Subject: New product for next season: a remote-controlled tyrannosaur with a dart launcher

Hello,

We'd like you to design a remote-controlled toy tyrannosaur with a dart launcher on its back. It is for children from six up, playing on hard floors indoors. It should step and glide, turn on command, swing its head, open its jaw, roar, and light up its eyes and flanks. On one command it fires three darts in quick succession. Children should be able to pose the arms by hand. We plan 60,000 a year, as a middle-priced toy, so cost matters but so does the show.

We want at least 0.2 m/s across the floor, no toppling when it starts or stops, and about half an hour of mixed play per charge. With its tail straight it must fit a carton 400 mm high, 480 mm long and 180 mm wide inside. It may weigh 1 kg at most.

It runs on our stock 3.7 V, 600 mAh lithium cell, 14.6 mm across and 52 mm long. The cell has a lead with a JST RCY plug and is charged outside the toy. Our infrared handset works at 38 kHz.

Safety comes first. The toy must stand 110 N pressed on its back and a twist of 0.34 N m at each arm joint. A dart may carry no more than 0.08 J. Its tip radius must be at least 2 mm, and it must not fit the small-parts cylinder, which is 57 mm deep. The cell may be reached only with a tool, and no small part may come loose with its cover. Children will also hold or twist the head, press the mouth shut while it runs, and pick the toy up by its head or tail.

We mould and assemble plastic toys ourselves. Our tool room builds plain two-part moulds, and we accept side actions only where nothing else works. The line assembles with hand screwdrivers, and repairs should start the same way.

Regards,
Product manager

---

**What the floor and the child ask of it**

I allot 900 g, or 8.8 N. The hard cases come from hands: 110 N on the back, 0.34 N m on an arm joint, the whole weight hung from head or tail, and a head held still while its motor runs. The 110 N puts 55 N on each leg, and it can land anywhere between the front and rear wheels.

**Steps without balancing**

A true walker must bring its weight over one foot before it lifts the other. My feet are 52 mm wide and centred 45 mm out, so the body would have to lean at least 19 mm sideways at every step. That needs more driven axes. Instead both feet stay down on wheels, and each has its own motor. Equal speeds give a glide, alternating speeds give steps, and a steady difference gives a turn. One shared motor would save a gearbox but could not steer.

The hips are passive and swing ±15°. Over a 65 mm thigh that moves a foot 17 mm each way. If the foot tilted with the thigh, one end of its 57 mm wheelbase would rise 15 mm, so a parallel link 19 mm behind hip and knee keeps it level. A rocker across the torso sends one leg back as the other goes forward. Without it both thighs could fold the same way and the body would sink.

The upper body, about 6 N, pulls each thigh toward its stop with 3 N × 65 mm = 195 N mm/rad. A spring of 0.56 N/mm at 19 mm radius gives 202 N mm/rad and cancels that. Its preload of 26 N mm centres the leg, so 0.4 N at the foot starts a step.

**The drive in each foot**

A 130-size motor turns at 9,000 rpm under load. Four spur stages (32/10, 32/12, 32/12 and 28/12) give 53:1, so a 26 mm tyre runs at 170 rpm, or 0.23 m/s. The motor's 0.8 mN m becomes 30 mN m at the wheel, at 92% per stage. Rolling, acceleration and a step need about 0.9 N per foot, or 12 mN m.

The gears are acetal on 2 mm steel pins in a lidded ABS case. With the whole 110 N over the rear axle, each rear wheel carries 57 N. The 2 mm axle then sees up to 57 × 44 / 4 = 630 N mm, about 800 MPa, so it is hardened steel.

**Carrying a hand's weight through the hip**

A press over the rear axle puts 55 × 39 / 19 = 113 N into each link. The link is an acetal H-section of 8 × 6 mm and buckles above 400 N. The torso's 7 mm link pin sees about 11 MPa.

Each hip pivot is acetal, 24 mm across, in a ribbed bearing about 11 mm long. The foot stands some 23 mm outside it and the link 15 mm. A press over the front axle is the worst case: the link then pulls with 55 × 18 / 19 = 52 N, and the pivot is tilted with 55 × 23 + 52 × 15 = 2,000 N mm. That is about 290 N toward each end of the bearing, as these forces centre some 7 mm apart. The pivot's direct load of 55 + 52 = 107 N brings one end to about 340 N. The pivot is hollow, and the foot motor's lead and plug pass through it.

**One crank for head and jaw**

Separate motors for neck and jaw would add a gearbox and a driver. One motor with 202:1 turns a crank at 45 rpm instead. Its pin swings the head ±25° through a slotted lever. A slanted ring on the same crank lifts a push rod about 10 mm inside the hollow neck and opens the jaw.

When a child presses the mouth shut, a sleeve on the rod sinks against a spring that rises from 3 to 10 N. With levers of 20 and 80 mm that is at most 2.5 N at the chin. The crank then needs 10 N × 4.9 mm to lift the rod, about 25 N mm for friction on the ring and 15 N mm for the head, some 0.09 N m of its 0.1 N m.

If the head is held, a toothed clutch slips at 0.08 to 0.14 N m, depending on friction, as its spring rises from 12 to 15 N over the teeth. The motor gives at most 0.125 N m, so it may stall at its current limit instead. The crank and the rocker are glass-filled nylon.

**Three darts, cocked by hand**

A motor that cocked the springs would need a cam with 12 mm of lift, and the tubes lie only 8.3 mm from the launcher's axis. So pushing a dart in cocks its spring, and a small gearmotor only trips the latches, with 1.6 mm of lift. That takes about 12 mN m of its 30.

The dart spring has 0.2 N/mm and works from 18 to 6 mm of compression: ½ × 0.204 × (18² − 6²) = 29 N mm, or 0.03 J. An index switch parks the cam with all latches shut.

**Shells from plain moulds**

Torso, skull, collars, tail and limbs are ABS mouldings split in two, with walls mostly of 1.5 to 2.4 mm and 1° of draft; the small hands are solid. A one-piece hollow body could not be cored in a plain mould, and nothing could be laid into it. Only the neck core, the rod sleeve and the rocker need slides.

On the large shells one round fit locates the halves, a slotted seat clocks them, and the other seats are 0.6 mm wider, so scatter in shrinkage does not stop them closing. Blue and silver pieces are sprayed separately, which avoids masking.

Acetal serves for gears, pivots and latches, PC for windows and eyes, polypropylene for the darts and natural rubber for the tyres. Springs are coiled steel.

**Arms and tail**

O-rings in the arm joints hold a pose. At the shoulder, two lugs take 0.34 N m as 31 N each, about 5 MPa. At the wrist the stop takes 72 N, about 10 MPa. The four tail sections hang on leaning pins, so their weight centres them.

**Power and leads**

The cell lies behind the belly door. Its rail goes to one board, through a 1.5 A resettable fuse there, and out and back through a slide switch. The board also carries the controller, two motor drivers, the voice chip and the LED switching. Current limits hold a stalled foot or neck motor to 0.47 A.

Cell and switch share the only four-pin plug, so it fits no other socket on the board. Leads have slack at the pivots, and those to the right foot and flank lie in loops, so the torso opens with its plugs in.

**Building and opening it**

Gear cases come first, then feet, legs, arms, head, tail and launcher. The left torso half takes its leg and arm, then the board, rocker, cell bay, switch, neck drive, chest, tail and launcher. The leads are plugged in, the right half closes the body, and saddle, cell, door and darts follow.

For repair the saddle and then the right half unscrew again. The crest and the neck, tail and launcher covers are cemented across their seams, so head, tail and launcher are changed whole. I have yet to ask whether that suits you; otherwise these covers must be split on the seam, like the back plates.

**Check against the brief**

- Carton: met; about 350 of 400 mm high, 426 of 480 mm long and 146 of 180 mm wide.
- Mass, 1 kg: 900 g allotted; to be tested on the scales.
- Speed, 0.2 m/s: met by the gearing in a glide, with 0.23 m/s. In steps the slower foot must keep 0.17 m/s for a mean of 0.2, which isn't shown yet.
- Toppling: the centre of mass is estimated 158 mm high and 27 mm ahead of the rear axle, so a wheel lifts at 9.81 × 27 / 158 = 1.7 m/s². The controller ramps at 0.6 m/s². To be tested.
- Half an hour of play: 600 mAh / 0.7 A = 51 minutes of walking, but only 24 minutes at the fuse's 1.5 A. Mixed play is to be tested.
- 110 N on the back: the link's 113 N is under its 400 N, and its pin's 11 MPa under about 40 MPa for ABS. The axle's knurl, the hip bearing at 340 N and the hip stops have yet to be worked out. The roots of the shells' ribs and screw bosses are sharp, which is a weak spot; they must be rounded, then tested.
- 0.34 N m at the arm joints: at most 10 MPa, with about 6 MPa at the elbow, against ABS's 40 MPa; to be tested.
- Darts: 0.03 J calculated, to be tested; 87 mm length, met. The 2 mm tip radius is the bare minimum, so it must be drawn larger to allow for moulding tolerance.
- Cell and handset: met; the bay is 54 mm long, the cell has its RCY coupler, and the receiver is a 38 kHz type.
- Cell cover: met; one screw, kept on the door by a washer.
- Head held or mouth pressed: a pressed mouth can ask for 0.09 N m, which is above the clutch's lower limit, so the clutch may slip then too; to be tested, and if so the rod spring must be softer. Twisted when fully aside, the head pushes through the crank's centre and can't slip the clutch; pin and lever must be calculated for that.
- Lifting by head or tail: shared evenly, 4.5 N on each 4 mm tail pin is about 1.5 MPa, but held by the tail's tip, leverage puts about 20 N on one pin, or 7 MPa. A flange under the torso's deck holds the neck; to be tested.
- Stepping, turning, sound, lights, posing and firing: all provided; to be tested in play.
- Hard floors: met, but the claws clear the floor by only about 4.5 mm, so it is no carpet toy.
- Moulds and repair: three pieces need slides, but whether the rocker needs its bore isn't settled; if it doesn't, it must be moulded solid, without a slide. Screws open the torso, but not head, tail or launcher, unless their covers are split.
- Cost at 60,000 a year: not costed, which must be done before release. Nearly a hundred moulded shapes are the main risk.

design.py (build123d, millimetres) builds the pieces and their assembly, and ends with product, the parts list, where each made piece names the folder of its shop programs. Its other words: bodies: what moves as one, the first standing still; joins: how the copies of a body hold; joints: a tree, each at 0 in the pose drawn; stops: copies that meet at the end of a range; loops: pins that close a linkage; couples: gears, screws, belts and cables; followers: pushed along until they touch; rolls: how it runs on the floor; springs: their two ends; cables: drawn only; order: each copy with the way it comes from, and how far; show: about six seconds of the product at work; along: threaded on before the wire is fixed; yearly: how many are made in a year; spec: the ratings, loads, sizes and flows of such a product; drives: what moves each axis. Part 1 of 5:

FILE: design.py
"""Remote-controlled toy tyrannosaur with a dart launcher.

Pieces are drawn in side view: X runs from snout to tail, Y up, Z out of the toy's left side.
Shells part on Z = 0 and are drawn on its upper side; the other half is mirrored.
"""
import math
from collections import namedtuple
from functools import cache
from itertools import accumulate

from build123d import *

# The infrared handset and the cell's USB charging lead are packed with the toy and left out here

# ---------------------------------------------------------------- sizes

WALL, THIN_WALL, DRAFT, RIM_DRAFT, SKIRT = 2.0, 1.6, 1.0, 3.0, 1.0
WINDOW_DRAFT = 4.0  # of the edges of openings where the cavity shuts on the core
LINE = 1.0  # width of a panel line
PLAY, PIN_PLAY, CEMENT = 0.25, 0.15, 0.04  # on the diameter of a moulded journal, and of a steel one; in a cemented joint
SNUG, LEAD = 0.2, 0.3  # on the diameter of the journals that hold the body upright; the lead-in of seats, spigots and pins
PLATE_PEG = (2.4, 1.6)  # diameter and length of the pegs that locate the armour plates in the seams
PRESS = 0.02  # a hub on its shaft; a knurl 0.15 over the shaft, or flats, do the holding
PIN_PRESS = 0.03  # a steel pin in its boss

# Tapping screws and their bosses
Screw = namedtuple("Screw", "d length head head_height pilot clear boss well floor")
LARGE, SMALL = Screw(2.6, 8, 4.9, 2.16, 2.1, 2.9, 5.6, 5.6, 2.0), Screw(2.3, 6, 4.4, 1.91, 1.8, 2.6, 5.0, 5.0, 1.4)
MEDIUM, KEEL_SCREW = SMALL._replace(length=8), LARGE._replace(length=12)
SPIGOT = 1.0  # each pilot boss enters its mate this far and locates the halves
FLOAT, SEAT_SLOT = 0.6, 1.0  # on large shells, whose shrinkage scatters: how much wider the seats that don't locate are, and the travel in the slotted one
CORNER, ROOT = 0.8, 0.5  # radii of the inside corners between walls, and at the roots of posts

# Ribs of a sculpted body: front or lower point (x, y), rear or upper point (x, y), half width, fullness at each point, place of the crest
TORSO = ((-68.3, 241.7, -12.1, 267.9, 26, 2.4, 2.4, 0.5), (-70, 232, -3, 261, 29, 2.8, 2.3, 0.5), (-71, 218, 8, 247, 32.5, 3, 2.2, 0.5),
         (-70, 201, 26, 234, 36, 2.9, 2.2, 0.57), (-61, 180, 44, 219, 38.5, 2.5, 2.3, 0.62), (-48, 157, 61, 200, 38, 2.4, 2.4, 0.62),
         (-35, 134, 73, 177, 35, 2.5, 2.5, 0.6), (-16, 116, 81, 156, 32, 2.6, 2.5, 0.58), (10, 105, 84, 143, 28.5, 2.6, 2.4, 0.55), (32, 100, 85, 132.6, 25.5, 2.6, 2.3, 0.5))
TORSO_SWELLS = ((14, 198, 26, 11, 3), (-20, 245, 16, 9, 1.5))  # x, y, their spreads, height
SKULL = ((-167, 296, -166, 329, 7, 3, 3, 0.5), (-165, 294, -164, 333, 12, 4, 3.4, 0.5), (-159, 292, -158, 335, 15.5, 5, 3.8, 0.5), (-142, 286, -141, 335.5, 18, 6, 3.8, 0.45),
         (-124, 280, -124, 336, 21.5, 6, 3.2, 0.42), (-112, 275, -108, 343.5, 26, 6, 2.7, 0.42), (-103, 272, -88, 343.5, 27.5, 5, 2.7, 0.45),
         (-98, 271, -68, 335, 27.5, 4, 2.6, 0.45), (-94.5, 270.5, -53, 321, 26.5, 3.2, 2.5, 0.47), (-91, 270, -43, 308, 25, 2.6, 2.4, 0.5))
SKULL_SWELLS = ((-101, 336, 14, 4.5, 7), (-114, 330, 6, 4, 3), (-102, 323, 14, 6, -1.2), (-103, 307, 13, 8, 2), (-158, 326, 6, 8, 1.5), (-140, 314, 12, 9, -1))
COLLARS = ((-68, 242.7, -14.5, 267.6, 24.5, 2.1, 2.4, 0.5), (-75.5, 257, -27, 287, 24.5, 2.1, 2.4, 0.5), (-90.8, 269.7, -42.8, 307.7, 24.5, 2.3, 2.4, 0.5))
TAIL = ((22, 116, 79, 150, 26, 2.6, 2.3, 0.5), (33, 100, 85, 132, 24.5, 2.6, 2.3, 0.5), (54, 82, 101, 114, 22, 2.6, 2.3, 0.5), (76, 66, 111, 97, 19, 2.6, 2.3, 0.5),
        (117, 43, 141, 68, 14.5, 2.6, 2.3, 0.5), (161, 23, 173, 47, 11.5, 2.6, 2.3, 0.5), (195, 18.5, 196, 40, 10, 2.5, 2.3, 0.5), (223, 21, 220, 37.5, 7.5, 2.4, 2.2, 0.5),
        (243, 27, 240, 37, 4.4, 2.2, 2.2, 0.5), (255, 31.5, 253.5, 37.3, 2.6, 2.2, 2.2, 0.5), (258.5, 33.7, 257.7, 36.7, 1.4, 2.2, 2.2, 0.5))
SHIN = ((-33, 112, 10, 112, 17, 3, 2.8, 0.5), (-32, 99, 15, 101, 17.5, 3, 2.8, 0.5), (-26, 86, 20, 88, 17.5, 2.8, 2.8, 0.5),
        (-17, 73, 24, 72, 16.5, 2.6, 2.8, 0.5), (-10, 60, 25, 55, 16, 2.6, 2.8, 0.5), (-12, 48, 20, 30, 17.5, 2.6, 3, 0.5), (-24, 39, -5, 15, 19, 2.8, 3, 0.5),
        (-42, 35.5, -32, 13, 20.5, 3.2, 4, 0.5), (-55, 34, -46, 13, 20.5, 3.4, 4, 0.5), (-66, 29.5, -56, 13, 19.5, 3.6, 4, 0.5))
UPPER_ARM = ((-36, 228, -31, 220, 4, 2.4, 2.4, 0.5), (-43, 230, -30, 213, 9, 2.4, 2.4, 0.5), (-54, 227, -37, 205, 11, 2.6, 2.6, 0.5),
             (-62, 216, -48, 203, 9.5, 2.8, 2.8, 0.5), (-68, 203, -58, 193.5, 7.5, 3, 3, 0.5))
HAND = ((-90, 215, -80, 223, 5, 3, 3, 0.5), (-92, 216, -86, 227, 6.5, 3, 3, 0.5), (-95, 217, -95, 227.5, 6.5, 3, 3, 0.5), (-101, 217.5, -104, 224.5, 6, 3, 3, 0.5),
        (-104.5, 215, -110, 218.5, 5.5, 3, 3, 0.5), (-106, 210, -109.5, 210, 4.4, 2.6, 2.6, 0.5), (-106.3, 207, -108, 207, 3, 2.4, 2.4, 0.5))
# The jaw and the pod cover are drawn in plan: (x, half width, depth, fullness)
JAW = ((-80, 5, 5, 2.4), (-78, 10, 8.5, 2.5), (-72, 13.5, 13, 2.6), (-62, 15.5, 17, 2.6), (-52, 17, 18.5, 2.6), (-40, 20, 16.5, 2.6), (-28, 23, 18, 2.7), (-16, 23.5, 21, 2.7), (-6, 22.2, 21.5, 3.3), (3.5, 20, 20.3, 5))
POD_COVER = ((-33, 6, 8, 2.6), (-28, 11, 14, 2.8), (-16, 13.5, 22, 3), (-4, 14, 25.5, 3), (5, 14, 23.5, 3), (14, 13, 18.5, 2.8), (25, 11.5, 16, 2.6), (31.5, 9, 13.5, 2.4))
POD = ((-39, -8, 12, 10, 2.6), (-36, -14, 17, 15, 2.7), (-27, -18, 20.5, 19.5, 2.6), (-8, -21, 22, 21.5, 2.3), (12, -22.5, 22.5, 22.5, 2.1), (32, -22.5, 22.5, 22.5, 2.1))  # along, bottom, top, half width, fullness

# Legs
LEG_OUT, KNEE, THIGH_LENGTH, HIP_SWING = 45.0, (-15, 97), 65, 15.0
HIP = (KNEE[0], KNEE[1] + THIGH_LENGTH)  # plumb over the knee, so that both legs are equally long all through a stride
LINK_SHIFT, LINK_Z, LINK_EYE, LINK_WIDTH, LINK_THICK, LINK_PIN, LINK_ROOT = 19.0, -8.0, 11.0, 8.0, 6.0, 7.0, 11.0  # the parallel link and its pins
THIGH_OUTER, THIGH_INNER, HIP_FLOOR = 19.0, 17.0, 27.0
HIP_BUSH, HIP_BEARING, HIP_PLATE, HIP_SCREW_RADIUS, PLUG_HOLE = 24.0, 10.0, 2.6, 7.8, 7.8  # a lead's plug passes through the pivot
HIP_RIB, HIP_RIBS, THIGH_RIBS = (1.2, 6.0), ((0, 36), (45, 26.6), (115, 33), (180, 22), (235, 24), (270, 24)), (55, 90, 135, 180, 225, 270)  # width, height; directions and reach
HIP_SPRING_WAY, HIP_SPRING_RADIUS, HIP_SPRING_Z, HIP_FINGER = 115.0, 19.0, 21.0, (2.0, 2.4)
THIGH_RIM = ((-35, 108), (-37, 135), (-34, 158), (-25, 178), (-10, 190), (6, 193), (24, 188), (38, 176), (44, 160), (40, 144), (29, 130), (18, 116), (9, 97), (-16, 86))
THIGH_FACE = ((-30, 109), (-31, 135), (-28, 155), (-20, 171), (-8, 181), (5, 183), (18, 179), (28, 170), (32, 158), (28, 146), (19, 133), (10, 119), (3, 100), (-16, 90))
THIGH_HEM = ((-44, 117), (-26, 109), (-3, 107.5), (22, 109.5), (22, 78), (-44, 78))
SHIN_SHOULDER = ((-40, 110), (-27, 104), (-2, 103.5), (24, 98), (24, 125), (-40, 125))
HIP_RECESS = ((-42, 100), (-44, 130), (-39, 160), (-29, 182), (-12, 195), (7, 198), (26, 193), (42, 180), (49, 161), (46, 141), (38, 124), (30, 104), (22, 85), (-16, 80))
KNEE_DISC_AT, KNEE_DISC, KNEE_JOURNAL, TONGUE, TONGUE_RADIUS = (-15, 103), 23.0, 9.0, 14.0, 19.0
KNEE_RIBS = (205, 290)
FOOT = ((-53, 8), (41, 8), (44, 21), (31, 42), (22, 58), (2, 56), (-8, 40), (-22, 32), (-62, 29))
FOOT_HALF, ANKLE, ANKLE_RING, TOE_AT, TOE_FACING, CLAW_PITCH = 26.0, (10, 50), 24.0, (-58.3, 20.5), 203.0, 13.2
SHIN_SCREWS, SHIN_LUGS, THIGH_SCREWS = ((-48, 25), (27, 57), (42.5, 20)), (FOOT_HALF, 17, 19), ((-27, 145), (12, 180), (30, 158))
REAR_WHEEL, FRONT_WHEEL, TYRE, WHEEL, WHEEL_WIDTH, WHEEL_Z = (24, 13), (-33, 11), 26.0, 22.0, 10.0, -1.0
AXLE, AXLE_LENGTH = 2.0, 47
ROCKER_WAY, ROCKER_RADIUS, ROCKER_BALL, ROCKER_AXLE = -35.0, 17.0, 5.4, 6.4
ROCKER_WEB, ROCKER_BORE, ROCKER_BEARINGS = 4.0, 3.8, (8.5, 20.5)  # the bearings lie beyond the rocker's arms

# Gearing
MODULE, BACKLASH, SHIFT = 0.5, 0.04, 0.3
PINION_TEETH, CLUSTER_TEETH, WHEEL_TEETH, CLUTCH_TEETH = 10, (32, 12), 28, 40
GEAR_FACE, CLUSTER_HEIGHT, GEAR_STEP, FIRST_LEVEL, CASE_WALL, PIN_BOSS = 2.0, 5.0, 2.5, 3.2, 1.6, 1.1
MOTOR_D, MOTOR_FLATS, MOTOR_CAN, MOTOR_BOSS, MOTOR_BOSS_D, MOTOR_NOSE = 20.1, 15.1, 25.0, 2.3, 10.0, 6.15  # FA-130 motor
MOTOR_SHAFT, MOTOR_TAIL, MOTOR_FLOAT = 38.0, 1.3, 0.3  # its shaft, how far that stands out behind, and the drive's end play in a foot
FOOT_MOTOR, FOOT_TRAIN, FOOT_CASE_SCREWS = (-6, 19.5), (40, 10), ((8.3, 15), (25.7, 36))
FOOT_PEG, FOOT_PEG_D = (19, 32.5), 3.0  # keeps the gear case from turning
NECK_TRAIN, NECK_CASE_SCREWS, CASE_TAB = (150, 215, 300, 345, 10), ((27, 10), (-12, -11)), (8, 16.0, 27.0)
CLUTCH_HUB, CLUTCH_COLLAR, CRANK_SHAFT = 9.2, (7.0, 2.6), 25

# Neck and head
NECK, NECK_LEAN, NECK_SWING = (-42, 254), 25.0, 25.0
CORE_D, CORE_BORE, CORE_FLOOR, CORE_TOP, CORE_SHOULDER, CORE_END, CORE_JOURNAL, CORE_FLAT = 22.4, 16.8, -4.8, 62.0, -18.8, -26.0, 9.6, 3.5
CORE_FLANGE, CORE_LUG, NECK_STOP = (26.0, 2.4), (17.5, 6.0), NECK_SWING + 1.5  # diameter and height; reach and width
CORE_FORK, WIRE_GROOVE = (39.0, 11.2), (157.0, 9.2, 2.2)  # floor and width of the gap for the jaw's tail; direction, floor and width of the eye lead's groove
CORE_SLOTS, CORE_SLOT = ((10.0, 8.0), (34.0, 10.0), (48.5, 8.0), (56.0, 8.0)), 2.2  # places and lengths of the slots for the collars' and the skull's pegs; their width
CRANK_OFFSET, CRANK_D, CRANK_BASE, CRANK_PIN, CAM_MIDDLE, ROD_D, CLUTCH_SHAFT = 16.0, 37.0, -40.0, 5.0, -32.2, 4.0, 3.0
ROD_FLANGE, ROD_STEM, ROD_SLEEVE, SLEEVE_FOOT, SLEEVE_PIN = (3.6, 5.1), (5.0, 33.0), 8.4, 23.1, 26.5  # along the neck's axis; the stem's diameter and top
LOBE_RADIUS, LOBE_RISE, CENTRE_TRAVEL, CLUTCH_TOOTH = 12.0, 1.5, 1.1, 0.8
JAW_AT, JAW_TILT, JAW_RANGE, JAW_RIM, JAW_AXLE, JAW_PLATE, JAW_RING, JAW_SEAT = (-83, 295), 15.0, (-12.0, 14.0), 4.0, 4.4, 2.5, 22.0, 30.0
JAW_HALF = max(row[1] for row in JAW)
JAW_SCREWS, JAW_SPRING_AT, JAW_SPRING_LENGTH = ((-17, 0), (-5.5, -10), (-5.5, 10)), 14.0, 20.0
LIP = [(-170, 312.8), (-161, 312), (-151, 306), (-140, 303.5), (-120, 302.5), (-110, 298), (-101, 295.5), (-91, 297)]
JAW_LIP = [(-170, 277.5), (-157, 278), (-146, 279.5), (-134, 285), (-123, 291.5), (-111, 292), (-100, 292.5), (-93, 293)]
EYE = ((-113.8, 322.7, 324.1), (-108, 319.6, 327.2), (-102, 318.4, 328.6), (-96, 319.2, 328), (-88.5, 323.3, 324.7))  # x, bottom, top
UPPER_MOUTH_AT, UPPER_MOUTH_TILT, LOWER_MOUTH_AT, LOWER_MOUTH_TILT = (-135, 312.4), -10.0, (-135, 280.2), 17.0
UPPER_GUM = ((-27.5, 0), (-26.5, 7), (-21, 11.5), (-5, 13.2), (10, 15.5), (24, 20))  # half outlines in plan
LOWER_GUM = ((-24.5, 0), (-23, 6.5), (-16, 11), (-3, 13), (12, 16), (27, 19))
MOUTH_TABS = ((-12.0, 8.0, 13.3, 15.2), (15.0, 6.0, 18.3, 20.2))  # two pairs hold the palate: place and length of each, mouth and floor of its socket
MOUTH_PEGS = ((-18, 0), (14, 10.5), (14, -10.5))
SKULL_SCREWS, COLLAR_SCREWS = ((-141, 326), (-79, 330), (-51.5, 307)), (((-64, 253.5), (-28, 272.5)), ((-73, 267), (-42, 290.5)))

# Torso
TORSO_SCREWS, KEEL_SCREWS = ((-55, 236), (-10, 250), (72, 150), (21, 112)), ((27, 223), (44, 207))
SHOULDER, SHOULDER_FACE, SHOULDER_BEARING, SHOULDER_JOURNAL, SHOULDER_SWING = (-45, 217), 34.6, 9.0, 8.0, 45.0
SHOULDER_LUG = (6.8, 4.0, 2.4)  # reach, width and height of the two lugs that stop the arm
WINDOW = ((-25, 213, 219), (-21, 210.4, 221), (-15, 209.4, 220.8), (-9.5, 210.4, 218), (-7, 212.6, 214.6))
PANEL_HALF, CHEST_AT, CHEST_FACING, CHEST_SPAN = 17.0, (-69.5, 199), 190.0, (-32.0, 21.0)
BELLY_AT, BELLY_FACING, DOOR_SPAN, DOOR_SCREW = (-41.5, 146.5), 213.0, (-35.1, 35.0), -31.0
DOOR_HOOK, DOOR_SEAT, DOOR_NUT = (-8.5, 3.5, 10.0), -7.6, -13.0  # depth, reach and width of the hook; depths of the screw's head and of the nut
LID_SCREW, LID_NUT, RETAINER = Screw(2.5, 10, 5.0, 2.1, None, 2.9, 7.6, 5.4, 1.4), (5.0, 2.0), (5.0, 0.5)  # ISO 7045 and ISO 4032 M2.5, and the washer that keeps the screw captive
NUT_LUG = (2.4, 0.8, 1.2)  # width, reach and thickness of the three lugs that are heat-staked over the nut
BAY, BAY_RIM, BAY_TAB, BAY_FIN, CELL_D, CELL_LENGTH = (54.0, 22.0, 16.0), -9.0, 21.0, 10.0, 14.6, 52.0
CELL_SIDE, CELL_RIBS, BAY_HOLE = -3.4, 16.0, (-20, 7.4)
COUPLER, COUPLER_SIDE = (24.0, 4.4, 7.0), 8.5  # the cell's JST RCY plug and socket, mated
SPEAKER_D, SPEAKER_DEPTH, SPEAKER_SET, CLAMP_AT, RECEIVER_AT, RECEIVER_SET = 29.0, 8.0, -8.0, (-14.5, 10.5), -23.0, -4.8
SWITCH_AT, SWITCH_FACING, SWITCH_BODY, SWITCH_TRAVEL = (6, 111.5), 252.0, (11.0, 6.0, 5.0), 3.0
BOARD_AT, BOARD_TURN, BOARD_Z, BOARD, BOARD_HOLES = (37.5, 163), -60.0, 13.0, (56.0, 40.0, 1.6), ((-24, 16), (24, -16), (24, 16), (-24, -16))
BOARD_CORNER, BOARD_HOLE = 2.0, 2.7
EYE_LED, FLANK_LED = 17.5, 29.0  # the mouths of the LEDs' seats
# The sockets on the board: x, y, turn, pins
SOCKETS = {"speaker": (-15.2, 15.6, 0, 2), "left foot": (-7.6, 15.6, 0, 2), "right foot": (0, 15.6, 0, 2), "power": (11.2, 15.6, 0, 4),
           "neck": (-15.2, -15.6, 180, 2), "launcher": (-7.6, -15.6, 180, 2), "eyes": (0, -15.6, 180, 2), "left flank": (7.6, -15.6, 180, 2),
           "right flank": (15.2, -15.6, 180, 2), "centre": (-23.6, -5, 90, 2), "receiver": (-23.6, 4, 90, 3), "index": (23.6, 0, 270, 2)}
SOCKET_PITCH, SOCKET_HEIGHT, PLUG_HEIGHT = 2.0, 6.0, 8.0  # JST PH

# Arms
ARM_OUT, ELBOW, WRIST, ARM_INNER = 43.0, (-71, 190), (-82, 214), 0.7
ARM_SCREW, HAND_SCREW, FOREARM_HEIGHT, ELBOW_CHEEK, WRIST_CHEEK = (-56, 209), (-91, 221.5), 7.6, 17.0, 13.0
ELBOW_TONGUE, WRIST_TONGUE, ELBOW_PIN, WRIST_PIN = (14.0, 3.0, 10.0), (10.0, 2.4, 7.0), 8.0, 4.0  # tongues: diameter, half thickness, width of the neck
GATE_RELIEF = 0.4  # off the cam's end, the plunger's side and each lens's tip: room for the vestiges of their gates
GATE_FLAT = 0.6  # on the wrist's tongue: the gate's vestige stays clear of the forearm
ELBOW_RANGE, WRIST_RANGE = (-5.0, 55.0), (-30.0, 30.0)
PIN_SOCKETS = (1.2, 2.5)  # how deep the pins of elbow and wrist end in the inner half
ELBOW_SEAT = ELBOW_TONGUE[1] + PIN_SOCKETS[0] + SMALL.floor
ARM_RING, WRIST_RING = (7.5, 1.5), (3.5, 1.5)  # bore and cord of the O-rings that give the joints their friction, squeezed by a fifth

# Tail: the rib at which each section starts, its discs, its screws and its plate (place, facing, length, half width)
TAIL_JOINTS, TAIL_DISCS, TAIL_SWING, TAIL_GAP, TAIL_RIM = (1, 3, 4, 5, 10), (18.0, 18.0, 14.5, 10.5), 10.0, 0.5, (8.0, 7.6, 7.2, 6.6)
TAIL_PIN, TAIL_PIN_AHEAD, TAIL_SPIGOT, TAIL_SPIGOT_INSET = 4.0, 6.0, 13.0, 4.0
TAIL_SCREWS = (((60, 92), (91, 108)), ((104, 62), (117, 77)), ((146, 44.5),), ((184, 30), (212, 29)))
TAIL_PLATES = (((101, 114), 37, 20, 13), ((128, 81), 47, 18, 10.5), ((160, 55), 59, 17, 8.4), ((215, 38), 87, 48, 4.6))

# Launcher
POD_AT, POD_AIM, POD_SCREWS = (47, 260), 128.0, ((-29, 12.5), (-22, -12.5))
SADDLE, SADDLE_HALF, SADDLE_SCREW = ((34, 208), (60, 196), (60, 219), (54, 232), (42, 247), (29, 251), (14, 247), (14, 232)), 21.0, (35, 232.5)
TUBE_RADIUS, TUBE_D, MUZZLE, TUBE_END, STACK_D, STACK_TURN = 8.3, 10.6, 54.0, 62.0, 39.6, -18.0
BREECH_FRONT, BREECH_BACK, LATCH_LEVEL, BARREL_BACK, PLATE = 22.0, -6.0, 23.9, 26.5, 1.8
DART_TAIL, DART_TIP, DART_D, DART_NECK, DART_HEAD = 10.0, 97.0, 4.8, 3.0, 12.6
DART_BUTT, DART_CONE = 1.2, 30.0  # radius of the tail's round end and half angle of its cone: the lead-in for the latch
CAM_D, CAM_LIFT, LATCH, PLUNGER, BREECH_SCREW = 5.6, 1.6, (9.0, 2.4, 12.6), (6.6, 3.0, 2.5), 13.5
LATCH_SPRING_END, OVERTRAVEL = 17.8, 0.7
INDEX_AT, INDEX_BODY, INDEX_TRAVEL = -12.2, (6.0, 5.6, 2.6), 1.1  # the switch that parks the cam
KEEL = ((19, 222), (46, 199), (51, 205), (45, 220), (47, 234), (33, 246), (27, 238))
LAUNCHER_WIRES = (24.8, 241)

# ---------------------------------------------------------------- drawing aids

ADD, CUT, ON_BASE = Mode.ADD, Mode.SUBTRACT, (Align.CENTER, Align.CENTER, Align.MIN)


def tan(degrees):
    return math.tan(math.radians(degrees))


def polar(at, radius, degrees):
    return (at[0] + radius * math.cos(math.radians(degrees)), at[1] + radius * math.sin(math.radians(degrees)))


def bearing(a, b):
    return math.degrees(math.atan2(b[1] - a[1], b[0] - a[0]))


def turned(point, about, degrees):
    return polar(about, math.dist(point, about), bearing(about, point) + degrees)


def arc(at, radius, start, end, count=7):
    return [polar(at, radius, start + (end - start) * k / (count - 1)) for k in range(count)]


def grown(points, by):
    """The corners of a closed outline, moved outward."""
    turn = math.copysign(1, sum(p[0] * q[1] - q[0] * p[1] for p, q in zip(points, [*points[1:], points[0]])))
    out = []
    for k, p in enumerate(points):
        a, b = (Vector(p) - Vector(points[k - 1])).normalized(), (Vector(points[(k + 1) % len(points)]) - Vector(p)).normalized()
        shift = Vector(a.Y + b.Y, -a.X - b.X) * (turn * by / (1 + a.dot(b)))
        out.append((p[0] + shift.X, p[1] + shift.Y))
    return out


def contour(outline, grow=0.0, z=0.0):
    """The edges of a closed outline. Points of it are joined by lines; a list of points among them is a smooth run."""
    runs = [run if isinstance(run, list) else [run] for run in outline]
    points, edges, k = [Vector(*p, z) for p in grown([p for run in runs for p in run], grow)], [], 0
    if len(runs) == 1:
        return [Edge.make_spline(points, periodic=True, parameters=list(range(len(points) + 1)))]
    for run in runs:
        if len(run) > 1:
            edges.append(Edge.make_spline(points[k:k + len(run)]))
        k += len(run)
        edges.append(Edge.make_line(points[k - 1], points[k % len(points)]))
    return edges


class Slab(BasePartObject):
    """An outline raised from z0 to z1. It is true at z0 and narrows toward z1 by the draft (a negative draft widens it)."""

    def __init__(self, outline, z0, z1, draft=DRAFT, grow=0.0, mode=Mode.ADD):
        foot, head = contour(outline, grow, z0), contour(outline, grow - abs(z1 - z0) * tan(draft), z1)
        sides = [Face(Wire.make_polygon([a @ 0, a @ 1, b @ 1, b @ 0])) if a.geom_type == GeomType.LINE else Face.make_surface_from_curves(a, b) for a, b in zip(foot, head)]
        super().__init__(Solid(Shell([Face(Wire(foot)), Face(Wire(head)), *sides])), mode=mode)


class Post(BasePartObject):
    """A round post of diameter d at z0 that narrows toward z1 by the draft."""

    def __init__(self, d, z0, z1, draft=0.0, mode=Mode.ADD):
        plane, height = Plane((0, 0, z0), x_dir=(1, 0, 0), z_dir=(0, 0, z1 - z0)), abs(z1 - z0)
        super().__init__(Solid.make_cone(d / 2, d / 2 - height * tan(draft), height, plane) if draft else Solid.make_cylinder(d / 2, height, plane), mode=mode)


class Pilot(Post):
    """The cored hole for a tapping screw, from its mouth at z0."""

    def __init__(self, screw, z0, z1, mode=CUT):
        super().__init__(screw.pilot + 0.1, z0, z1, 0.7, mode)


def lead_in(d, z, way, size=LEAD, mode=CUT):
    """Chamfers the mouth, at z, of a hole that runs up (1) or down (-1) from there."""
    Post(d + 2 * size + 0.2, z - way * 0.1, z + way * (size + 0.1), 45, mode=mode)


def spigot(d, z0, z1, draft=0.0, size=LEAD, slope=45):
    """A post that ends at z1 in a lead-in."""
    neck_z = z1 - math.copysign(size, z1 - z0)
    with BuildPart() as pin:
        Post(d, z0, neck_z, draft)
        Post(d - 2 * abs(neck_z - z0) * tan(draft), neck_z, z1, slope)
    add(pin.part)


def bore(d, z0, z1):
    """A hole through a hub from z0 up to z1, with a lead-in at each end."""
    with BuildPart() as hole:
        Post(d, z0 - 1, z1 + 1)
        lead_in(d, z0, 1, mode=ADD)
        lead_in(d, z1, -1, mode=ADD)
    add(hole.part, mode=CUT)


class Spike(BasePartObject):
    """A cone with a round tip, standing on z = 0 and sunk below it."""

    def __init__(self, d, height, tip, sunk=1.0, mode=Mode.ADD):
        slant = math.atan2(d / 2, height - tip) - math.asin(tip / math.hypot(d / 2, height - tip))
        touch, top = Vector(tip * math.cos(slant), 0, height - tip + tip * math.sin(slant)), Vector(0, 0, height)
        foot = Vector(d / 2 + sunk * math.tan(slant), 0, -sunk)
        side = Wire([*Wire.make_polygon([top, (0, 0, -sunk), foot, touch], close=False).edges(), Edge.make_tangent_arc(top, (1, 0, 0), touch)])
        super().__init__(Solid.revolve(Face(side), 360, Axis.Z), mode=mode)


def rounded_post(d, z0, z1, draft, radius):
    """A post whose edge at z0 is rounded: taken away, it leaves a well with a radius at its floor."""
    with BuildPart() as post:
        Post(d, z0, z1, draft)
        fillet(post.edges().filter_by_position(Axis.Z, z0, z0), radius)
    return post.part


def rooted_post(d, z0, z1, draft, radius):
    """A post from z0 to z1 with a radius at its root. Its foot is sunk in what it stands on."""
    with BuildPart() as post:
        Post(d + 2 * radius + 0.2, z0 - math.copysign(0.5, z1 - z0), z0)
        Post(d, z0, z1, draft)
        fillet(inside_corners(post.part, z0), radius)
    return post.part


def inside_corners(part, z):
    """The edges at that height in which walls rise from a flat face."""
    flats = part.faces().filter_by(Plane.XY).filter_by_position(Axis.Z, z - 0.001, z + 0.001)
    return [edge for flat in flats for edge in flat.edges()
            if any((wall.center(CenterOf.MASS).Z - z) * flat.normal_at().Z > 0.01 for wall in part.faces() if edge in wall.edges())]


def bar(a, b, width):
    """The outline of a straight rib from a to b."""
    way = bearing(a, b)
    return [polar(a, width / 2, way - 90), polar(b, width / 2, way - 90), polar(b, width / 2, way + 90), polar(a, width / 2, way + 90)]


def faired(rows):
    """A smooth curve through rows of sizes, as a function of the distance along it, and the distance at which each row lies."""
    steps = [max(abs(v - u) for u, v in zip(a[:5], b[:5])) / 2 + math.dist(a[:5], b[:5]) / 3 for a, b in zip(rows, rows[1:])]
    rates = [[(v - u) / h for u, v in zip(a, b)] for a, b, h in zip(rows, rows[1:], steps)]
    inner = [[(p * j + q * h) / (h + j) for p, q in zip(a, b)] for a, b, h, j in zip(rates, rates[1:], steps, steps[1:])]
    slopes, marks = [rates[0], *inner, rates[-1]], [0, *accumulate(steps)]

    def row(s):
        k = max(0, min(sum(m <= s for m in marks) - 1, len(steps) - 1))
        h, t = steps[k], (s - marks[k]) / steps[k]
        if not 0 <= t <= 1:
            return [a + r * h * t for a, r in zip(rows[k], rates[k])]
        return [(1 + 2 * t) * (1 - t) ** 2 * a + t * (1 - t) ** 2 * h * p + t * t * (3 - 2 * t) * b + t * t * (t - 1) * h * q
                for a, b, p, q in zip(rows[k], rows[k + 1], slopes[k], slopes[k + 1])]

    return row, marks


def rib_points(rib, swells, count):
    """Points over one rib (ax, ay, bx, by, height, fullness at a, fullness at b, place of the crest), from just under the parting at a round to b."""
    ax, ay, bx, by, height, full_a, full_b, crest = rib
    length, fine = math.hypot(bx - ax, by - ay), []
    for k in range(241):
        turn, power, half = math.pi * k / 240, 2 / (full_a if k < 120 else full_b), length * (-crest if k < 120 else 1 - crest)
        rise = math.sin(turn) ** power if 0 < k < 240 else 0
        fine.append((length * crest + (half - math.copysign(height * tan(RIM_DRAFT) * rise, half)) * abs(math.cos(turn)) ** power * (k != 120), (height + SKIRT) * rise - SKIRT))
    run, points, i = [0, *accumulate(math.dist(p, q) for p, q in zip(fine, fine[1:]))], [], 0
    for k in range(count):
        s = run[-1] * k / (count - 1)
        while i < 239 and run[i + 1] < s:
            i += 1
        along, z = (p + (q - p) * (s - run[i]) / (run[i + 1] - run[i]) for p, q in zip(fine[i], fine[i + 1]))
        x, y = ax + (bx - ax) * along / length, ay + (by - ay) * along / length
        swell = sum(high * math.exp(-((x - cx) / rx) ** 2 - ((y - cy) / ry) ** 2) for cx, cy, rx, ry, high in swells)
        points.append(Vector(x, y, z + swell * max(z, 0) / height))
    return points


@cache
def hull(ribs, inset=0.0, span=None, past=(0, 0), lean=(DRAFT, DRAFT), swells=(), grid=(14, 15)):
    """Half of a sculpted body, lofted through its ribs. With inset it is the room inside a wall of that thickness.
    span: the first and last rib; past: how far each end runs on beyond them; lean: the draft of the two end faces."""
    row, marks = faired(ribs)
    first, last = (marks[k] for k in span or (0, -1))
    wires = []
    for k in range(grid[0]):
        s = first - past[0] + (last + past[1] - first + past[0]) * k / (grid[0] - 1)
        points, ahead = rib_points(row(s), swells, grid[1]), rib_points(row(s + 0.2), swells, grid[1])
        across = (points[-1] - points[0]).normalized()
        along = Vector(across.Y, -across.X, 0) * math.copysign(1, Vector(across.Y, -across.X, 0).dot(ahead[grid[1] // 2] - points[grid[1] // 2]))
        shear = tan(lean[0]) - (tan(lean[0]) + tan(lean[1])) * (s - first) / (last - first)
        moved = []
        for i, (p, q) in enumerate(zip(points, ahead)):
            tangent = (points[min(i + 1, grid[1] - 1)] - points[max(i - 1, 0)]).normalized()
            out = across * -tangent.Z + Vector(0, 0, tangent.dot(across))
            steep = min(math.hypot(1, (q - p).dot(out) / max((q - p).dot(along), 1e-6)), 2.5)
            p = p - out * (inset * steep) if 0 < i < grid[1] - 1 else p + across * (inset * steep * (-1 if i else 1)) - Vector(0, 0, inset / 4)
            moved.append(p + along * (shear * p.Z))
        wires.append(Wire([Edge.make_spline(moved, parameters=list(range(grid[1]))), Edge.make_line(moved[-1], moved[0])]))
    return Solid.make_loft(wires)


@cache
def cushion(rim, face, height, inset=0.0, full=2.4):
    """Half of a flat-faced body: its edge curves from the rim on the parting to the face at that height."""
    wires = []
    for k in range(7):
        turn = math.radians(76) * k / 6
        rise, part = (math.sin(turn) / math.sin(math.radians(76))), (1 - math.cos(turn) ** (2 / full)) / (1 - math.cos(math.radians(76)) ** (2 / full))
        part = 0.88 * part + 0.12 * rise
        points = [(a[0] + (b[0] - a[0]) * part, a[1] + (b[1] - a[1]) * part) for a, b in zip(rim, face)]
        wires.append(Wire(contour([points], -inset * (1 - 0.6 * part ** 2), (height - inset + SKIRT + inset / 4) * rise - SKIRT - inset / 4)))
    return Solid.make_loft(wires)


@cache
def hit(body, start, way):
    """Where a ray first meets a body."""
    return min((p for p, _ in body.find_intersection_points(Axis(start, way))), key=lambda p: (p - Vector(start)).dot(Vector(way)))


def top(body, at):
    """The point of a half body's surface over a point of the side view."""
    return hit(body, (*at, 200), (0, 0, -1))


def crown(body, at, degrees, z=0.0):
    """The point of a body's edge that lies outward of at in that direction, at height z."""
    return hit(body, (*polar(at, 25, degrees), z), (*polar((0, 0), -1, degrees), 0))


def standing(at, degrees):
    """A plane at that point whose Z points in that direction of the side view, and whose Y is across the toy."""
    return Plane(at, x_dir=(*polar((0, 0), 1, degrees + 90), 0), z_dir=(*polar((0, 0), 1, degrees), 0))


def rounded(points, step=5.0):
    """Points along a polyline, close together at its corners, which are cut."""
    out = [Vector(points[0])]
    for k, (a, b) in enumerate(zip(map(Vector, points), map(Vector, points[1:]))):
        way, length = (b - a).normalized(), (b - a).length
        ease = min(1.6, length / 3)
        start, end = ease * (k > 0), length - ease * (k < len(points) - 2)
        parts = math.ceil((end - start) / step)
        out += [a + way * (start + (end - start) * i / parts) for i in range(k == 0, parts + 1)]
    return [(p.X, p.Y) for p in out]


def groove(body, points, width=LINE, depth=0.45):
    """A V-shaped panel line along a path of the side view, on a body's surface."""
    spots = [max(body.find_intersection_points(Axis((*p, 0), (0, 0, 1))), key=lambda found: found[0].Z) for p in points]
    sections = []
    for k, (p, out) in enumerate(spots):
        across = out.cross(spots[min(k + 1, len(spots) - 1)][0] - spots[max(k - 1, 0)][0]).normalized() * width
        sections.append((p - out * depth, p + out * depth + across, p + out * depth - across))
    marks = [0, *accumulate((b[0] - a[0]).length for a, b in zip(spots, spots[1:]))]
    lines = [Edge.make_spline(list(line), parameters=marks) for line in zip(*sections)]
    sides = [Face.make_surface_from_curves(lines[k - 1], lines[k]) for k in range(3)]
    return Solid(Shell([*sides, *(Face(Wire.make_polygon(sections[k])) for k in (0, -1))])).fix()


def patch(body, plane, rows, lift, thickness):
    """A plate that follows a body's surface, seen down the plane's Z. rows: (x, y0, y1) in the plane. A half body counts as whole."""
    row, marks = faired(rows)
    grid = []
    along, across = (24, 14) if rows[-1][0] - rows[0][0] > 45 else (12, 8)
    for k in range(along + 1):
        x, y0, y1 = row(marks[-1] * k / along)
        starts = [plane.from_local_coords((x, y0 + (y1 - y0) * i / across, 150)) for i in range(across + 1)]
        hits = [(hit(body, (p.X, p.Y, round(abs(p.Z), 9)), -plane.z_dir), math.copysign(1, p.Z)) for p in starts]
        grid.append([Vector(p.X, p.Y, p.Z * side) + plane.z_dir * lift for p, side in hits])
    return Solid.extrude(Face.make_surface_from_array_of_points(grid, tol=0.02, min_deg=3, max_deg=3), plane.z_dir * thickness)


def trim():
    """Takes off what lies under the parting."""
    Box(800, 800, 50, align=(Align.CENTER, Align.CENTER, Align.MAX), mode=CUT)


def flipped(piece):
    """The same half shell for the other side of the parting."""
    with BuildPart() as other:
        add(piece.mirror(Plane.XY))
    return other.part


def bosses(places, heads, screw=LARGE):
    """Leaves screw bosses standing in the room of a half shell."""
    with Locations(*places):
        Post(screw.well + 3 if heads else screw.boss, -2, 45, -DRAFT, mode=CUT)


def slotted_seat(d, degrees):
    """The room of a spigot's seat that is drawn out in that direction, with its lead-in."""
    with BuildPart() as seat:
        with BuildSketch(Plane.XY.offset(-1)):
            SlotCenterToCenter(SEAT_SLOT, d, degrees)
        extrude(amount=SPIGOT + 1)
        with BuildSketch(Plane.XY.offset(-0.1)):
            SlotCenterToCenter(SEAT_SLOT, d + 2 * LEAD + 0.2, degrees)
        extrude(amount=LEAD + 0.2, taper=45)
    return seat.part


def screw_holes(places, heads, room, screw=LARGE, datum=None):
    """On the side of the heads: a seat, a hole and a well. On the other: a spigot and a pilot hole, cored up to the wall of the room or to given depths.
    With a datum, the round fit there locates the halves, the farthest seat is a slot that points at it and clocks them, and the others are wide."""
    if not heads:
        with Locations(*places):
            spigot(screw.boss - 0.8, 0.5, -SPIGOT)
    with BuildPart() as holes:
        for k, at in enumerate(places):
            with Locations(at):
                if heads:
                    seat, free = screw.boss - 0.7, FLOAT if datum and at != datum else 0
                    if datum and at == max(places, key=lambda place: math.dist(place, datum)):
                        add(slotted_seat(seat, bearing(datum, at)))
                    else:
                        Post(seat + free, -1, SPIGOT)
                        lead_in(seat + free, 0, 1, mode=ADD)
                    Post(screw.clear + free / 2, 0, SPIGOT + screw.floor + 1)
                    Post(screw.well, SPIGOT + screw.floor, 50, -DRAFT)
                else:
                    depth = min(top(room, polar(at, 1.2, a)).Z - 0.2 for a in (0, 90, 180, 270)) if isinstance(room, Solid) else room[k]
                    Pilot(screw, -SPIGOT - 0.1, max(screw.length - screw.floor - 0.3, min(8 * screw.pilot, depth)), ADD)
    add(holes.part, mode=CUT)


def swept(at, width, reach, low, high):
    """The outline of the room that a tongue of that width sweeps between two directions."""
    first, last = (bar(at, polar(at, reach, way), width + 0.02) for way in (low, high))
    return [first[0], [first[1], *arc(at, math.hypot(reach, width / 2), low, high, 3), last[2]], last[3]]


def box_at(at, length, width, degrees):
    return bar(polar(at, -length / 2, degrees), polar(at, length / 2, degrees), width)


def tab_socket(at, length, width, degrees, mouth, floor, lead=0.9):
    """Leaves a socket for a flat tab standing in the room of a half shell."""
    flare = 1.5 * (lead + 0.1)
    Slab(box_at(at, length + 2.6, width + 2.6, degrees), mouth, 45, -DRAFT, mode=CUT)
    with BuildPart() as pocket:
        Slab(box_at(at, length + 0.1, width + 0.1, degrees), floor, mouth - 1, -DRAFT)
        Slab(box_at(at, length + flare, width + flare, degrees), mouth - 0.1, mouth + lead, 37)  # lead-in
    add(pocket.part)


def seam_spots(body, plane, along):
    """Places on a body's seam under these points of a plate, with Z along the plate's own."""
    return [Plane(hit(body, plane.from_local_coords((x, 0, 40)), -plane.z_dir), x_dir=(0, 0, -1), z_dir=plane.z_dir).location for x in along]


def peg_holes(spots):
    """Half holes in the rim of a shell for the pegs of a plate."""
    with Locations(*spots):
        Post(PLATE_PEG[0] + 0.1, 1, -WALL - 1.2, mode=CUT)


def plate_pegs(plane, spots, top=0.9):
    with Locations(*(plane.location.inverse() * spot for spot in spots)):
        spigot(PLATE_PEG[0], top, -PLATE_PEG[1])


def disc_seat(at, d, z):
    """The shallow seat of a joint disc, whose floor is at z."""
    with Locations(at):
        Post(d + PLAY, z, z + 3, mode=CUT)


def ring_seat(journal, z0, z1, mode=CUT):
    """The room for a friction ring round a journal."""
    Post(journal + 1.6 * ARM_RING[1], z0, z1, mode=mode)


def whole(half):
    return [half, half.mirror(Plane.XY)]


def neck(back, up):
    """A point of the side view, behind and along the neck's axis."""
    return polar(polar(NECK, back, NECK_LEAN), up, NECK_LEAN + 90)


def pod(along, up):
    """A point of the side view, along and above the launcher's axis."""
    return polar(polar(POD_AT, along, POD_AIM), up, POD_AIM - 90)


def frame(at, degrees):
    """A plane whose X points in that direction of the side view, and whose Z a quarter turn further."""
    return Plane((*at, 0), x_dir=(*polar((0, 0), 1, degrees), 0), z_dir=(*polar((0, 0), 1, degrees + 90), 0))


def in_plan(rows):
    """Ribs for a body that is drawn in plan."""
    return tuple((x, -half, x, half, depth, full, full, 0.5) for x, half, depth, full in rows)


def both_sides(half):
    """A smooth outline from its half, closed straight at the back."""
    return [[*((x, -y) for x, y in half[:0:-1]), *half], (half[-1][0] + 2, 0)]


def lens_well(rows, floor):
    """Leaves a well standing in the room of a half shell, behind a window."""
    Slab(lens_outline(rows), floor - 1.3, 45, -DRAFT, 1.3, mode=CUT)


def lens_seat(rows, floor):
    """The window. The lens stands on the floor of its well, and the LED comes through that from inside."""
    Slab(lens_outline(rows), floor - CEMENT, 45, -0.6, CEMENT, mode=CUT)
    with Locations(lens_middle(rows)):
        Post(4.1, floor - 2, floor + 1, mode=CUT)


def lens_outline(rows):
    row, marks = faired(rows)
    fine = [row(marks[-1] * k / 12) for k in range(13)]
    return [[(x, low) for x, low, _ in fine], [(x, high) for x, _, high in fine[::-1]]]


# ---------------------------------------------------------------- places worked out from the sizes

NECK_PLANE, POD_PLANE, JAW_PLANE = frame(NECK, NECK_LEAN), frame(POD_AT, POD_AIM - 90), frame(JAW_AT, JAW_TILT)
CHEST_PLANE, BELLY_PLANE, TOE_PLANE = standing((*CHEST_AT, 0), CHEST_FACING), standing((*BELLY_AT, 0), BELLY_FACING), standing((*TOE_AT, 0), TOE_FACING)
UPPER_MOUTH_PLANE, LOWER_MOUTH_PLANE = frame(UPPER_MOUTH_AT, UPPER_MOUTH_TILT), frame(LOWER_MOUTH_AT, LOWER_MOUTH_TILT)
BOARD_PLACE = Location((*BOARD_AT, BOARD_Z), (0, 0, BOARD_TURN)) * Rot(180, 0, 0)  # its parts face the middle of the torso
LINK_TOP, LINK_FOOT = ((x + LINK_SHIFT, y) for x, y in (HIP, KNEE))
CHEST_RIB = box_at(polar(CHEST_AT, SPEAKER_SET - 5.9, CHEST_FACING), 6, 2, CHEST_FACING)  # backs the chest plate
HIP_SCREW_WAYS = (60, 180, 300)
HIP_SCREWS = [polar(HIP, HIP_SCREW_RADIUS, HIP_SPRING_WAY + way) for way in HIP_SCREW_WAYS]
ROCKER_AT, HIP_SPRING_AT = polar(HIP, ROCKER_RADIUS, ROCKER_WAY), polar(HIP, HIP_SPRING_RADIUS, HIP_SPRING_WAY)
ROCKER_ARM = HIP_FLOOR - HIP_BEARING - 0.15 - HIP_PLATE / 2
ROCKER_SWING = math.degrees(math.asin(ROCKER_RADIUS * tan(HIP_SWING) / ROCKER_ARM))
CRANK_THROW = CRANK_OFFSET * math.sin(math.radians(NECK_SWING))
MOTOR_SEAT = FOOT_HALF - WALL - MOTOR_TAIL - 0.3  # the shoulder for the motor's boss; its shaft runs free behind it
BAY_FLOOR, BAY_FIN_AT = BAY_RIM - BAY[2], BAY[0] / 2 + THIN_WALL / 2
FOOT_CASE_Z = MOTOR_CAN + MOTOR_BOSS + MOTOR_FLOAT / 2 - MOTOR_SEAT


SLEEVE_DOME = ROD_SLEEVE - 0.5


def rod_top(opening):
    """The height of the centre of the rod sleeve's dome on the neck's axis, with the jaw opened so far."""
    pivot, tilt = NECK_PLANE.to_local_coords(Vector(JAW_AT)), JAW_TILT - NECK_LEAN + opening
    return pivot.Z - pivot.X * tan(tilt) - (JAW_PLATE + SLEEVE_DOME) / 2 / math.cos(math.radians(tilt))


ROD_RANGE = [rod_top(end) - rod_top(0) for end in JAW_RANGE]
ROD_STROKE = ROD_RANGE[1] - ROD_RANGE[0]
CAM_SLOPE = math.degrees(math.atan(ROD_STROKE / 2 / CRANK_OFFSET))
CAM_WAY = math.degrees(math.acos(sum(ROD_RANGE) / ROD_STROKE))  # of the ring's highest point: the mouth is half open when the head looks ahead
ROD_FOOT = CAM_MIDDLE - sum(ROD_RANGE) / 2 + ROD_D / 2 / math.cos(math.radians(CAM_SLOPE))


def centres(*teeth):
    return MODULE * sum(teeth) / 2


def foot_train():
    """The shafts of a foot's gear case from the motor to the wheel."""
    first = polar(FOOT_MOTOR, centres(PINION_TEETH, CLUSTER_TEETH[0]), FOOT_TRAIN[0])
    second = polar(first, step := centres(*CLUSTER_TEETH), FOOT_TRAIN[1])
    span, last = math.dist(second, REAR_WHEEL), centres(CLUSTER_TEETH[1], WHEEL_TEETH)
    return FOOT_MOTOR, first, second, polar(second, step, bearing(second, REAR_WHEEL) + math.degrees(math.acos((step ** 2 + span ** 2 - last ** 2) / (2 * step * span)))), REAR_WHEEL


def neck_train():
    """The shafts of the neck's gear case from the motor to the crank."""
    shafts = [(CRANK_OFFSET, 0)]
    for way, step in zip(NECK_TRAIN, (centres(CLUTCH_TEETH, CLUSTER_TEETH[1]), *[centres(*CLUSTER_TEETH)] * 3, centres(PINION_TEETH, CLUSTER_TEETH[0]))):
        shafts.append(polar(shafts[-1], step, way))
    return tuple(shafts[::-1])


Train = namedtuple("Train", "shafts teeth screws pin")
FOOT_GEARS, NECK_GEARS = Train(foot_train(), WHEEL_TEETH, FOOT_CASE_SCREWS, 12), Train(neck_train(), CLUTCH_TEETH, NECK_CASE_SCREWS, 14)


def level(stage):
    return FIRST_LEVEL + GEAR_STEP * stage


def lid_level(train):
    return level(len(train.shafts) - 3) + CLUSTER_HEIGHT + 0.3


def pin_floor(train, stage):
    """A gear pin is pressed into the case down to this level. It stands out as equally on both sides of its gear as case and lid allow, and a blind hole of the lid shuts it in; the last one's lies in a boss."""
    roof = lid_level(train) + CASE_WALL - 0.8 + (PIN_BOSS if stage == len(train.shafts) - 3 else 0)
    return max(0.6, min(level(stage) + (CLUSTER_HEIGHT - train.pin) / 2, roof - train.pin))


def stages(train):
    """(driving teeth, driven teeth) of each stage, from the motor on."""
    count = len(train.shafts) - 2
    return list(zip([PINION_TEETH, *[CLUSTER_TEETH[1]] * count], [*[CLUSTER_TEETH[0]] * count, train.teeth]))


def phases(train):
    """How each gear is turned so that the teeth mesh, with the output at 0."""
    turns = [0.0]
    for (small, large), a, b in list(zip(stages(train), train.shafts, train.shafts[1:]))[::-1]:
        way = bearing(b, a)
        turns.append(way + 180 - (0.5 - (way - turns[-1]) * large / 360 % 1) * 360 / small)
    return turns[::-1]


def ratio(train):
    return math.prod(large / small for small, large in stages(train))


NECK_CASE_Z = CRANK_BASE - 1.5 - CASE_WALL - lid_level(NECK_GEARS)


def tail_joint(k):
    """Where a tail section starts: its middle, the direction of its hinge pins, its half width, and a point of the hinge."""
    ax, ay, bx, by, half, *_ = TAIL[TAIL_JOINTS[k]]
    middle, up = ((ax + bx) / 2, (ay + by) / 2), bearing((ax, ay), (bx, by))
    return middle, up, half, polar(middle, TAIL_PIN_AHEAD, up + 90)

# ---------------------------------------------------------------- gears and gear cases

def teeth(count):
    """The outline of an involute spur gear, 20 degrees, with a tooth on +X. Pinions are shifted out and wheels in."""
    shift, pitch = SHIFT if count < 17 else -SHIFT, MODULE * count / 2
    base, tip, root = pitch * math.cos(math.radians(20)), pitch + MODULE * (1 + shift), pitch - MODULE * (1.25 - shift)
    involute = lambda r: math.degrees(math.tan(a := math.acos(min(base / r, 1))) - a)
    half = lambda r: math.degrees((MODULE * (math.pi / 2 + 2 * shift * tan(20)) - BACKLASH) / (2 * pitch)) + involute(pitch) - involute(r)
    start = max(base, root)
    radii, edges = [start, start + (tip - start) * 0.4, tip], []
    for k in range(count):
        at = 360 * k / count
        rise, fall = [polar((0, 0), r, at - half(r)) for r in radii], [polar((0, 0), r, at + half(r)) for r in radii[::-1]]
        ahead = at + 360 / count - half(start)
        edges += [Edge.make_three_point_arc(*rise), Edge.make_line(rise[-1], fall[0]), Edge.make_three_point_arc(*fall)]
        edges.append(Edge.make_three_point_arc(fall[-1], polar((0, 0), root - 0.03, at + 180 / count), polar((0, 0), start, ahead)))
    return Face(Wire(edges))


def make_motor_pinion():
    with BuildPart() as pinion:
        extrude(teeth(PINION_TEETH), CLUSTER_HEIGHT - GEAR_FACE)
        bore(AXLE - PRESS, 0, CLUSTER_HEIGHT - GEAR_FACE)
    return pinion.part


def make_cluster_gear():
    with BuildPart() as gear:
        extrude(teeth(CLUSTER_TEETH[0]), GEAR_FACE)
        extrude(teeth(CLUSTER_TEETH[1]).moved(Pos(Z=GEAR_FACE)), CLUSTER_HEIGHT - GEAR_FACE)
        bore(AXLE + PIN_PLAY, 0, CLUSTER_HEIGHT)
    return gear.part


def make_wheel_gear():
    with BuildPart() as gear:
        extrude(teeth(WHEEL_TEETH), GEAR_STEP)
        bore(AXLE - PRESS, 0, GEAR_STEP)
    return gear.part


def case_rooms(train):
    """(centre, diameter) of the rooms of a gear case."""
    sizes = [8.0, *[MODULE * (CLUSTER_TEETH[0] + 3)] * (len(train.shafts) - 2), MODULE * (train.teeth + 3)]
    return [*zip(train.shafts, sizes), *((at, SMALL.boss + 0.8) for at in train.screws)]


def case_outline(train, grow):
    with BuildSketch() as outline:
        for at, d in case_rooms(train):
            with Locations(at):
                Circle(d / 2 + grow)
    return Face(outline.face().outer_wire())


def motor_outline(at, grow):
    """Round the can of a 130-size motor."""
    reach = math.degrees(math.asin(MOTOR_FLATS / MOTOR_D))
    return grown(arc(at, MOTOR_D / 2, -reach, reach) + arc(at, MOTOR_D / 2, 180 - reach, 180 + reach), grow)


def gear_case(train, tabs=False):
    """The lower part of a gear case: the gears stand above its floor, and the motor's cradle hangs below."""
    height, cradle = lid_level(train), motor_outline(train.shafts[0], 0.06)
    with BuildPart() as room:
        add([rounded_post(d, CASE_WALL, height + 1, -DRAFT, CORNER).moved(Pos(at)) for at, d in case_rooms(train)])
        add([rooted_post(4.4, CASE_WALL, level(stage) - 0.15, DRAFT, ROOT).moved(Pos(at)) for stage, at in enumerate(train.shafts[1:-1])], mode=CUT)
    with BuildPart() as socket:
        Slab([cradle[:7], cradle[7:]], 0, -10, -0.7)
        fillet(socket.faces().sort_by(Axis.Z)[-1].edges(), CORNER)
    with BuildPart() as case:
        for at, d in case_rooms(train):
            with Locations(at):
                Post(d + 2 * CASE_WALL, 0, height, DRAFT)
        Slab([cradle[:7], cradle[7:]], 0, CASE_WALL, DRAFT, CASE_WALL)
        Slab([cradle[:7], cradle[7:]], 0, -9, DRAFT, CASE_WALL)
        if tabs:
            Slab(box_at((CASE_TAB[0], 0), CASE_TAB[1], 2 * CASE_TAB[2], 0), 0, CASE_WALL, 0)
        fillet(inside_corners(case.part, CASE_WALL), CORNER)
        add([socket.part, room.part], mode=CUT)
        with BuildPart(mode=CUT):
            for at, d in ((train.shafts[0], MOTOR_NOSE - 0.05), (train.shafts[-1], CLUTCH_SHAFT + PIN_PLAY if tabs else AXLE + PLAY)):
                with Locations(at):
                    Post(d, 0, FIRST_LEVEL)
            with Locations(train.shafts[0]):
                lead_in(MOTOR_NOSE - 0.05, 0, 1, mode=ADD)
            for stage, at in enumerate(train.shafts[1:-1]):
                with Locations(at):
                    Post(AXLE - PIN_PRESS, pin_floor(train, stage), level(stage))
                    lead_in(AXLE - PIN_PRESS, level(stage) - 0.15, -1, mode=ADD)
            with Locations(*train.screws):
                Post(SMALL.clear, -1, CASE_WALL + 1)
    return case.part


def gear_lid(train, output):
    """The lid of a gear case, with a post over each cluster gear and the bosses of the two screws."""
    height = lid_level(train)
    with BuildPart() as lid:
        extrude(case_outline(train, CASE_WALL - 0.2).moved(Pos(Z=height)), CASE_WALL, dir=(0, 0, 1))
        for stage, at in enumerate(train.shafts[1:-1]):
            with Locations(at):
                Post(4.3, height, level(stage) + CLUSTER_HEIGHT + 0.15, DRAFT)
                end, mouth = pin_floor(train, stage) + train.pin + 0.1, level(stage) + CLUSTER_HEIGHT + 0.15
                if at == train.shafts[-2]:
                    Post(4.3, height + CASE_WALL - 0.5, height + CASE_WALL + PIN_BOSS, DRAFT)
                Post(AXLE + 0.06, end, mouth - 0.1, mode=CUT)
                lead_in(AXLE + 0.06, mouth, 1)
        with Locations(*train.screws):
            spigot(SMALL.boss + 0.3, height, CASE_WALL, DRAFT, 0.5)  # they enter the case first and guide the lid
            Pilot(SMALL, CASE_WALL - 0.1, height / 2 + CASE_WALL)
            Pilot(SMALL, height + CASE_WALL + 0.1, height / 2 + CASE_WALL)
        with Locations(train.shafts[-1]):
            Post(output, 0, height + 3, mode=CUT)
            lead_in(output, height, 1)
    return lid.part


def make_foot_gear_case():
    with BuildPart() as case:
        add(gear_case(FOOT_GEARS))
    return case.part


def make_foot_gear_lid():
    face, end = lid_level(FOOT_GEARS) + CASE_WALL, MOTOR_SEAT - FOOT_CASE_Z - MOTOR_FLOAT / 2
    with BuildPart() as lid:
        add(gear_lid(FOOT_GEARS, AXLE + PIN_PLAY))
        with Locations(FOOT_MOTOR):
            spigot(MOTOR_BOSS_D, face - 0.5, end, DRAFT)
            Post(MOTOR_BOSS_D - 3.4, face, end + 1, -DRAFT, mode=CUT)
        with Locations(FOOT_PEG):
            spigot(FOOT_PEG_D, face - 0.5, end + MOTOR_TAIL, DRAFT)
    return lid.part


def make_wheel():
    """Crowned by its draft, which also keeps the tyre on."""
    with BuildPart() as wheel:
        for way in (1, -1):
            Post(WHEEL, 0, way * WHEEL_WIDTH / 2, 2)
        for way in (1, -1):
            Post(WHEEL - 4, way, way * 6, -2, mode=CUT)
            Post(5.4, 0, way * WHEEL_WIDTH / 2, 2)
        bore(AXLE - PRESS, -WHEEL_WIDTH / 2, WHEEL_WIDTH / 2)
    return wheel.part


def make_tyre():
    with BuildPart() as tyre:
        Post(TYRE, -WHEEL_WIDTH / 2, WHEEL_WIDTH / 2)
        fillet(tyre.edges().filter_by(GeomType.CIRCLE), 1.0)
        for way in (1, -1):
            Post(0.97 * WHEEL, 0, way * 6, 2, mode=CUT)  # stretched on to the wheel
    return tyre.part


# ---------------------------------------------------------------- legs

def tongue_outline():
    return [(-25, 90), (-28.5, 103), arc(KNEE, TONGUE_RADIUS, 138, 22), (2, 90)]


def toe_cut(back):
    """What lies in front of the toe block's seat."""
    return box_at(polar(TOE_AT, 10 - back, TOE_FACING), 20, 50, TOE_FACING)


@cache
def foot_slab(inset):
    with BuildPart() as foot:
        with BuildSketch(Plane.XY.offset(-SKIRT - 0.4 - inset / 4)):
            Polygon(*grown(FOOT, -inset), align=None)
            fillet(vertices().filter_by(lambda v: v.Y > 30 and v.X < 5), 12)
            fillet(vertices().filter_by(lambda v: v.Y < 30 and (v.X < -45 or v.X > 35) or v.X > 15), 5.5 - inset)
        extrude(amount=FOOT_HALF - inset + SKIRT + 0.4 + inset / 4, taper=DRAFT)
        fillet(foot.faces().sort_by(Axis.Z)[-1].edges(), 3 - inset)
    return foot.part


@cache
def shin_outside():
    """Shin and foot in one, with the instep's ridge, the ankle ring, two screw lugs and the panel lines."""
    skin = hull(SHIN, grid=(22, 15))
    with BuildPart() as shin:
        add(skin)
        add([groove(skin, rounded([(-13, 89), (-5, 80), (-3, 75), (-6, 67), (-10.5, 64.5)]), 1.8, 0.7),
             *(groove(skin, [(12 + k, 81 - 3 * k), (15 + k, 81.5 - 3 * k), (18 + k, 81.5 - 3 * k)]) for k in (0, 1))], mode=CUT)
        Slab([[(-66, 30.5), (-54, 35.8), (-40, 37.5), (-25, 41.5), (-14.5, 49), (-11, 58)], (-6, 58), (-8, 40), (-30, 28), (-62, 24)], -SKIRT - 0.5, 7, 8)
        Slab(SHIN_SHOULDER, -3, 30, -DRAFT, mode=CUT)
        Slab(tongue_outline(), -SKIRT - 0.2, TONGUE, DRAFT)
        with Locations(KNEE_DISC_AT):
            Post(KNEE_DISC + 3.4, TONGUE, 30, -DRAFT, mode=CUT)
        add(foot_slab(0))
        Slab(toe_cut(0), -3, 30, -0.7, mode=CUT)
        for at, height in zip(SHIN_SCREWS[1:], SHIN_LUGS[1:]):
            with Locations(at):
                Post(LARGE.well + 4, -SKIRT - 0.6, height, DRAFT)
        with Locations(ANKLE):
            Post(ANKLE_RING + 1, 12, FOOT_HALF - 0.5, 3)
            Post(ANKLE_RING - 1, FOOT_HALF - 1, FOOT_HALF + 1, 45)
        disc_seat(ANKLE, 16, FOOT_HALF + 0.4)
        with BuildPart(mode=CUT):
            for panel in (((-47, 24), (-35, 24), (-33, 18), (-14, 17.5), (-11, 13), (-44, 12)), ((-30, 25.5), (-14, 26), (-12, 21), (-26, 21)),
                          ((-9, 27.5), (8, 28), (8, 22.5), (-6, 22)), ((11, 28), (19, 28), (19, 22.5), (11, 22.5)), ((22, 28), (32, 29), (36, 23), (22, 22.5)),
                          ((-8, 19), (37, 20), (36, 14), (12, 13.5), (9, 16), (2, 16), (0, 13), (-5, 13)), ((-7, 31), (-1, 37.5), (9, 35), (22, 39), (29, 32))):
                Slab(panel, FOOT_HALF - 0.6, FOOT_HALF + 0.1, -25)
    return shin.part
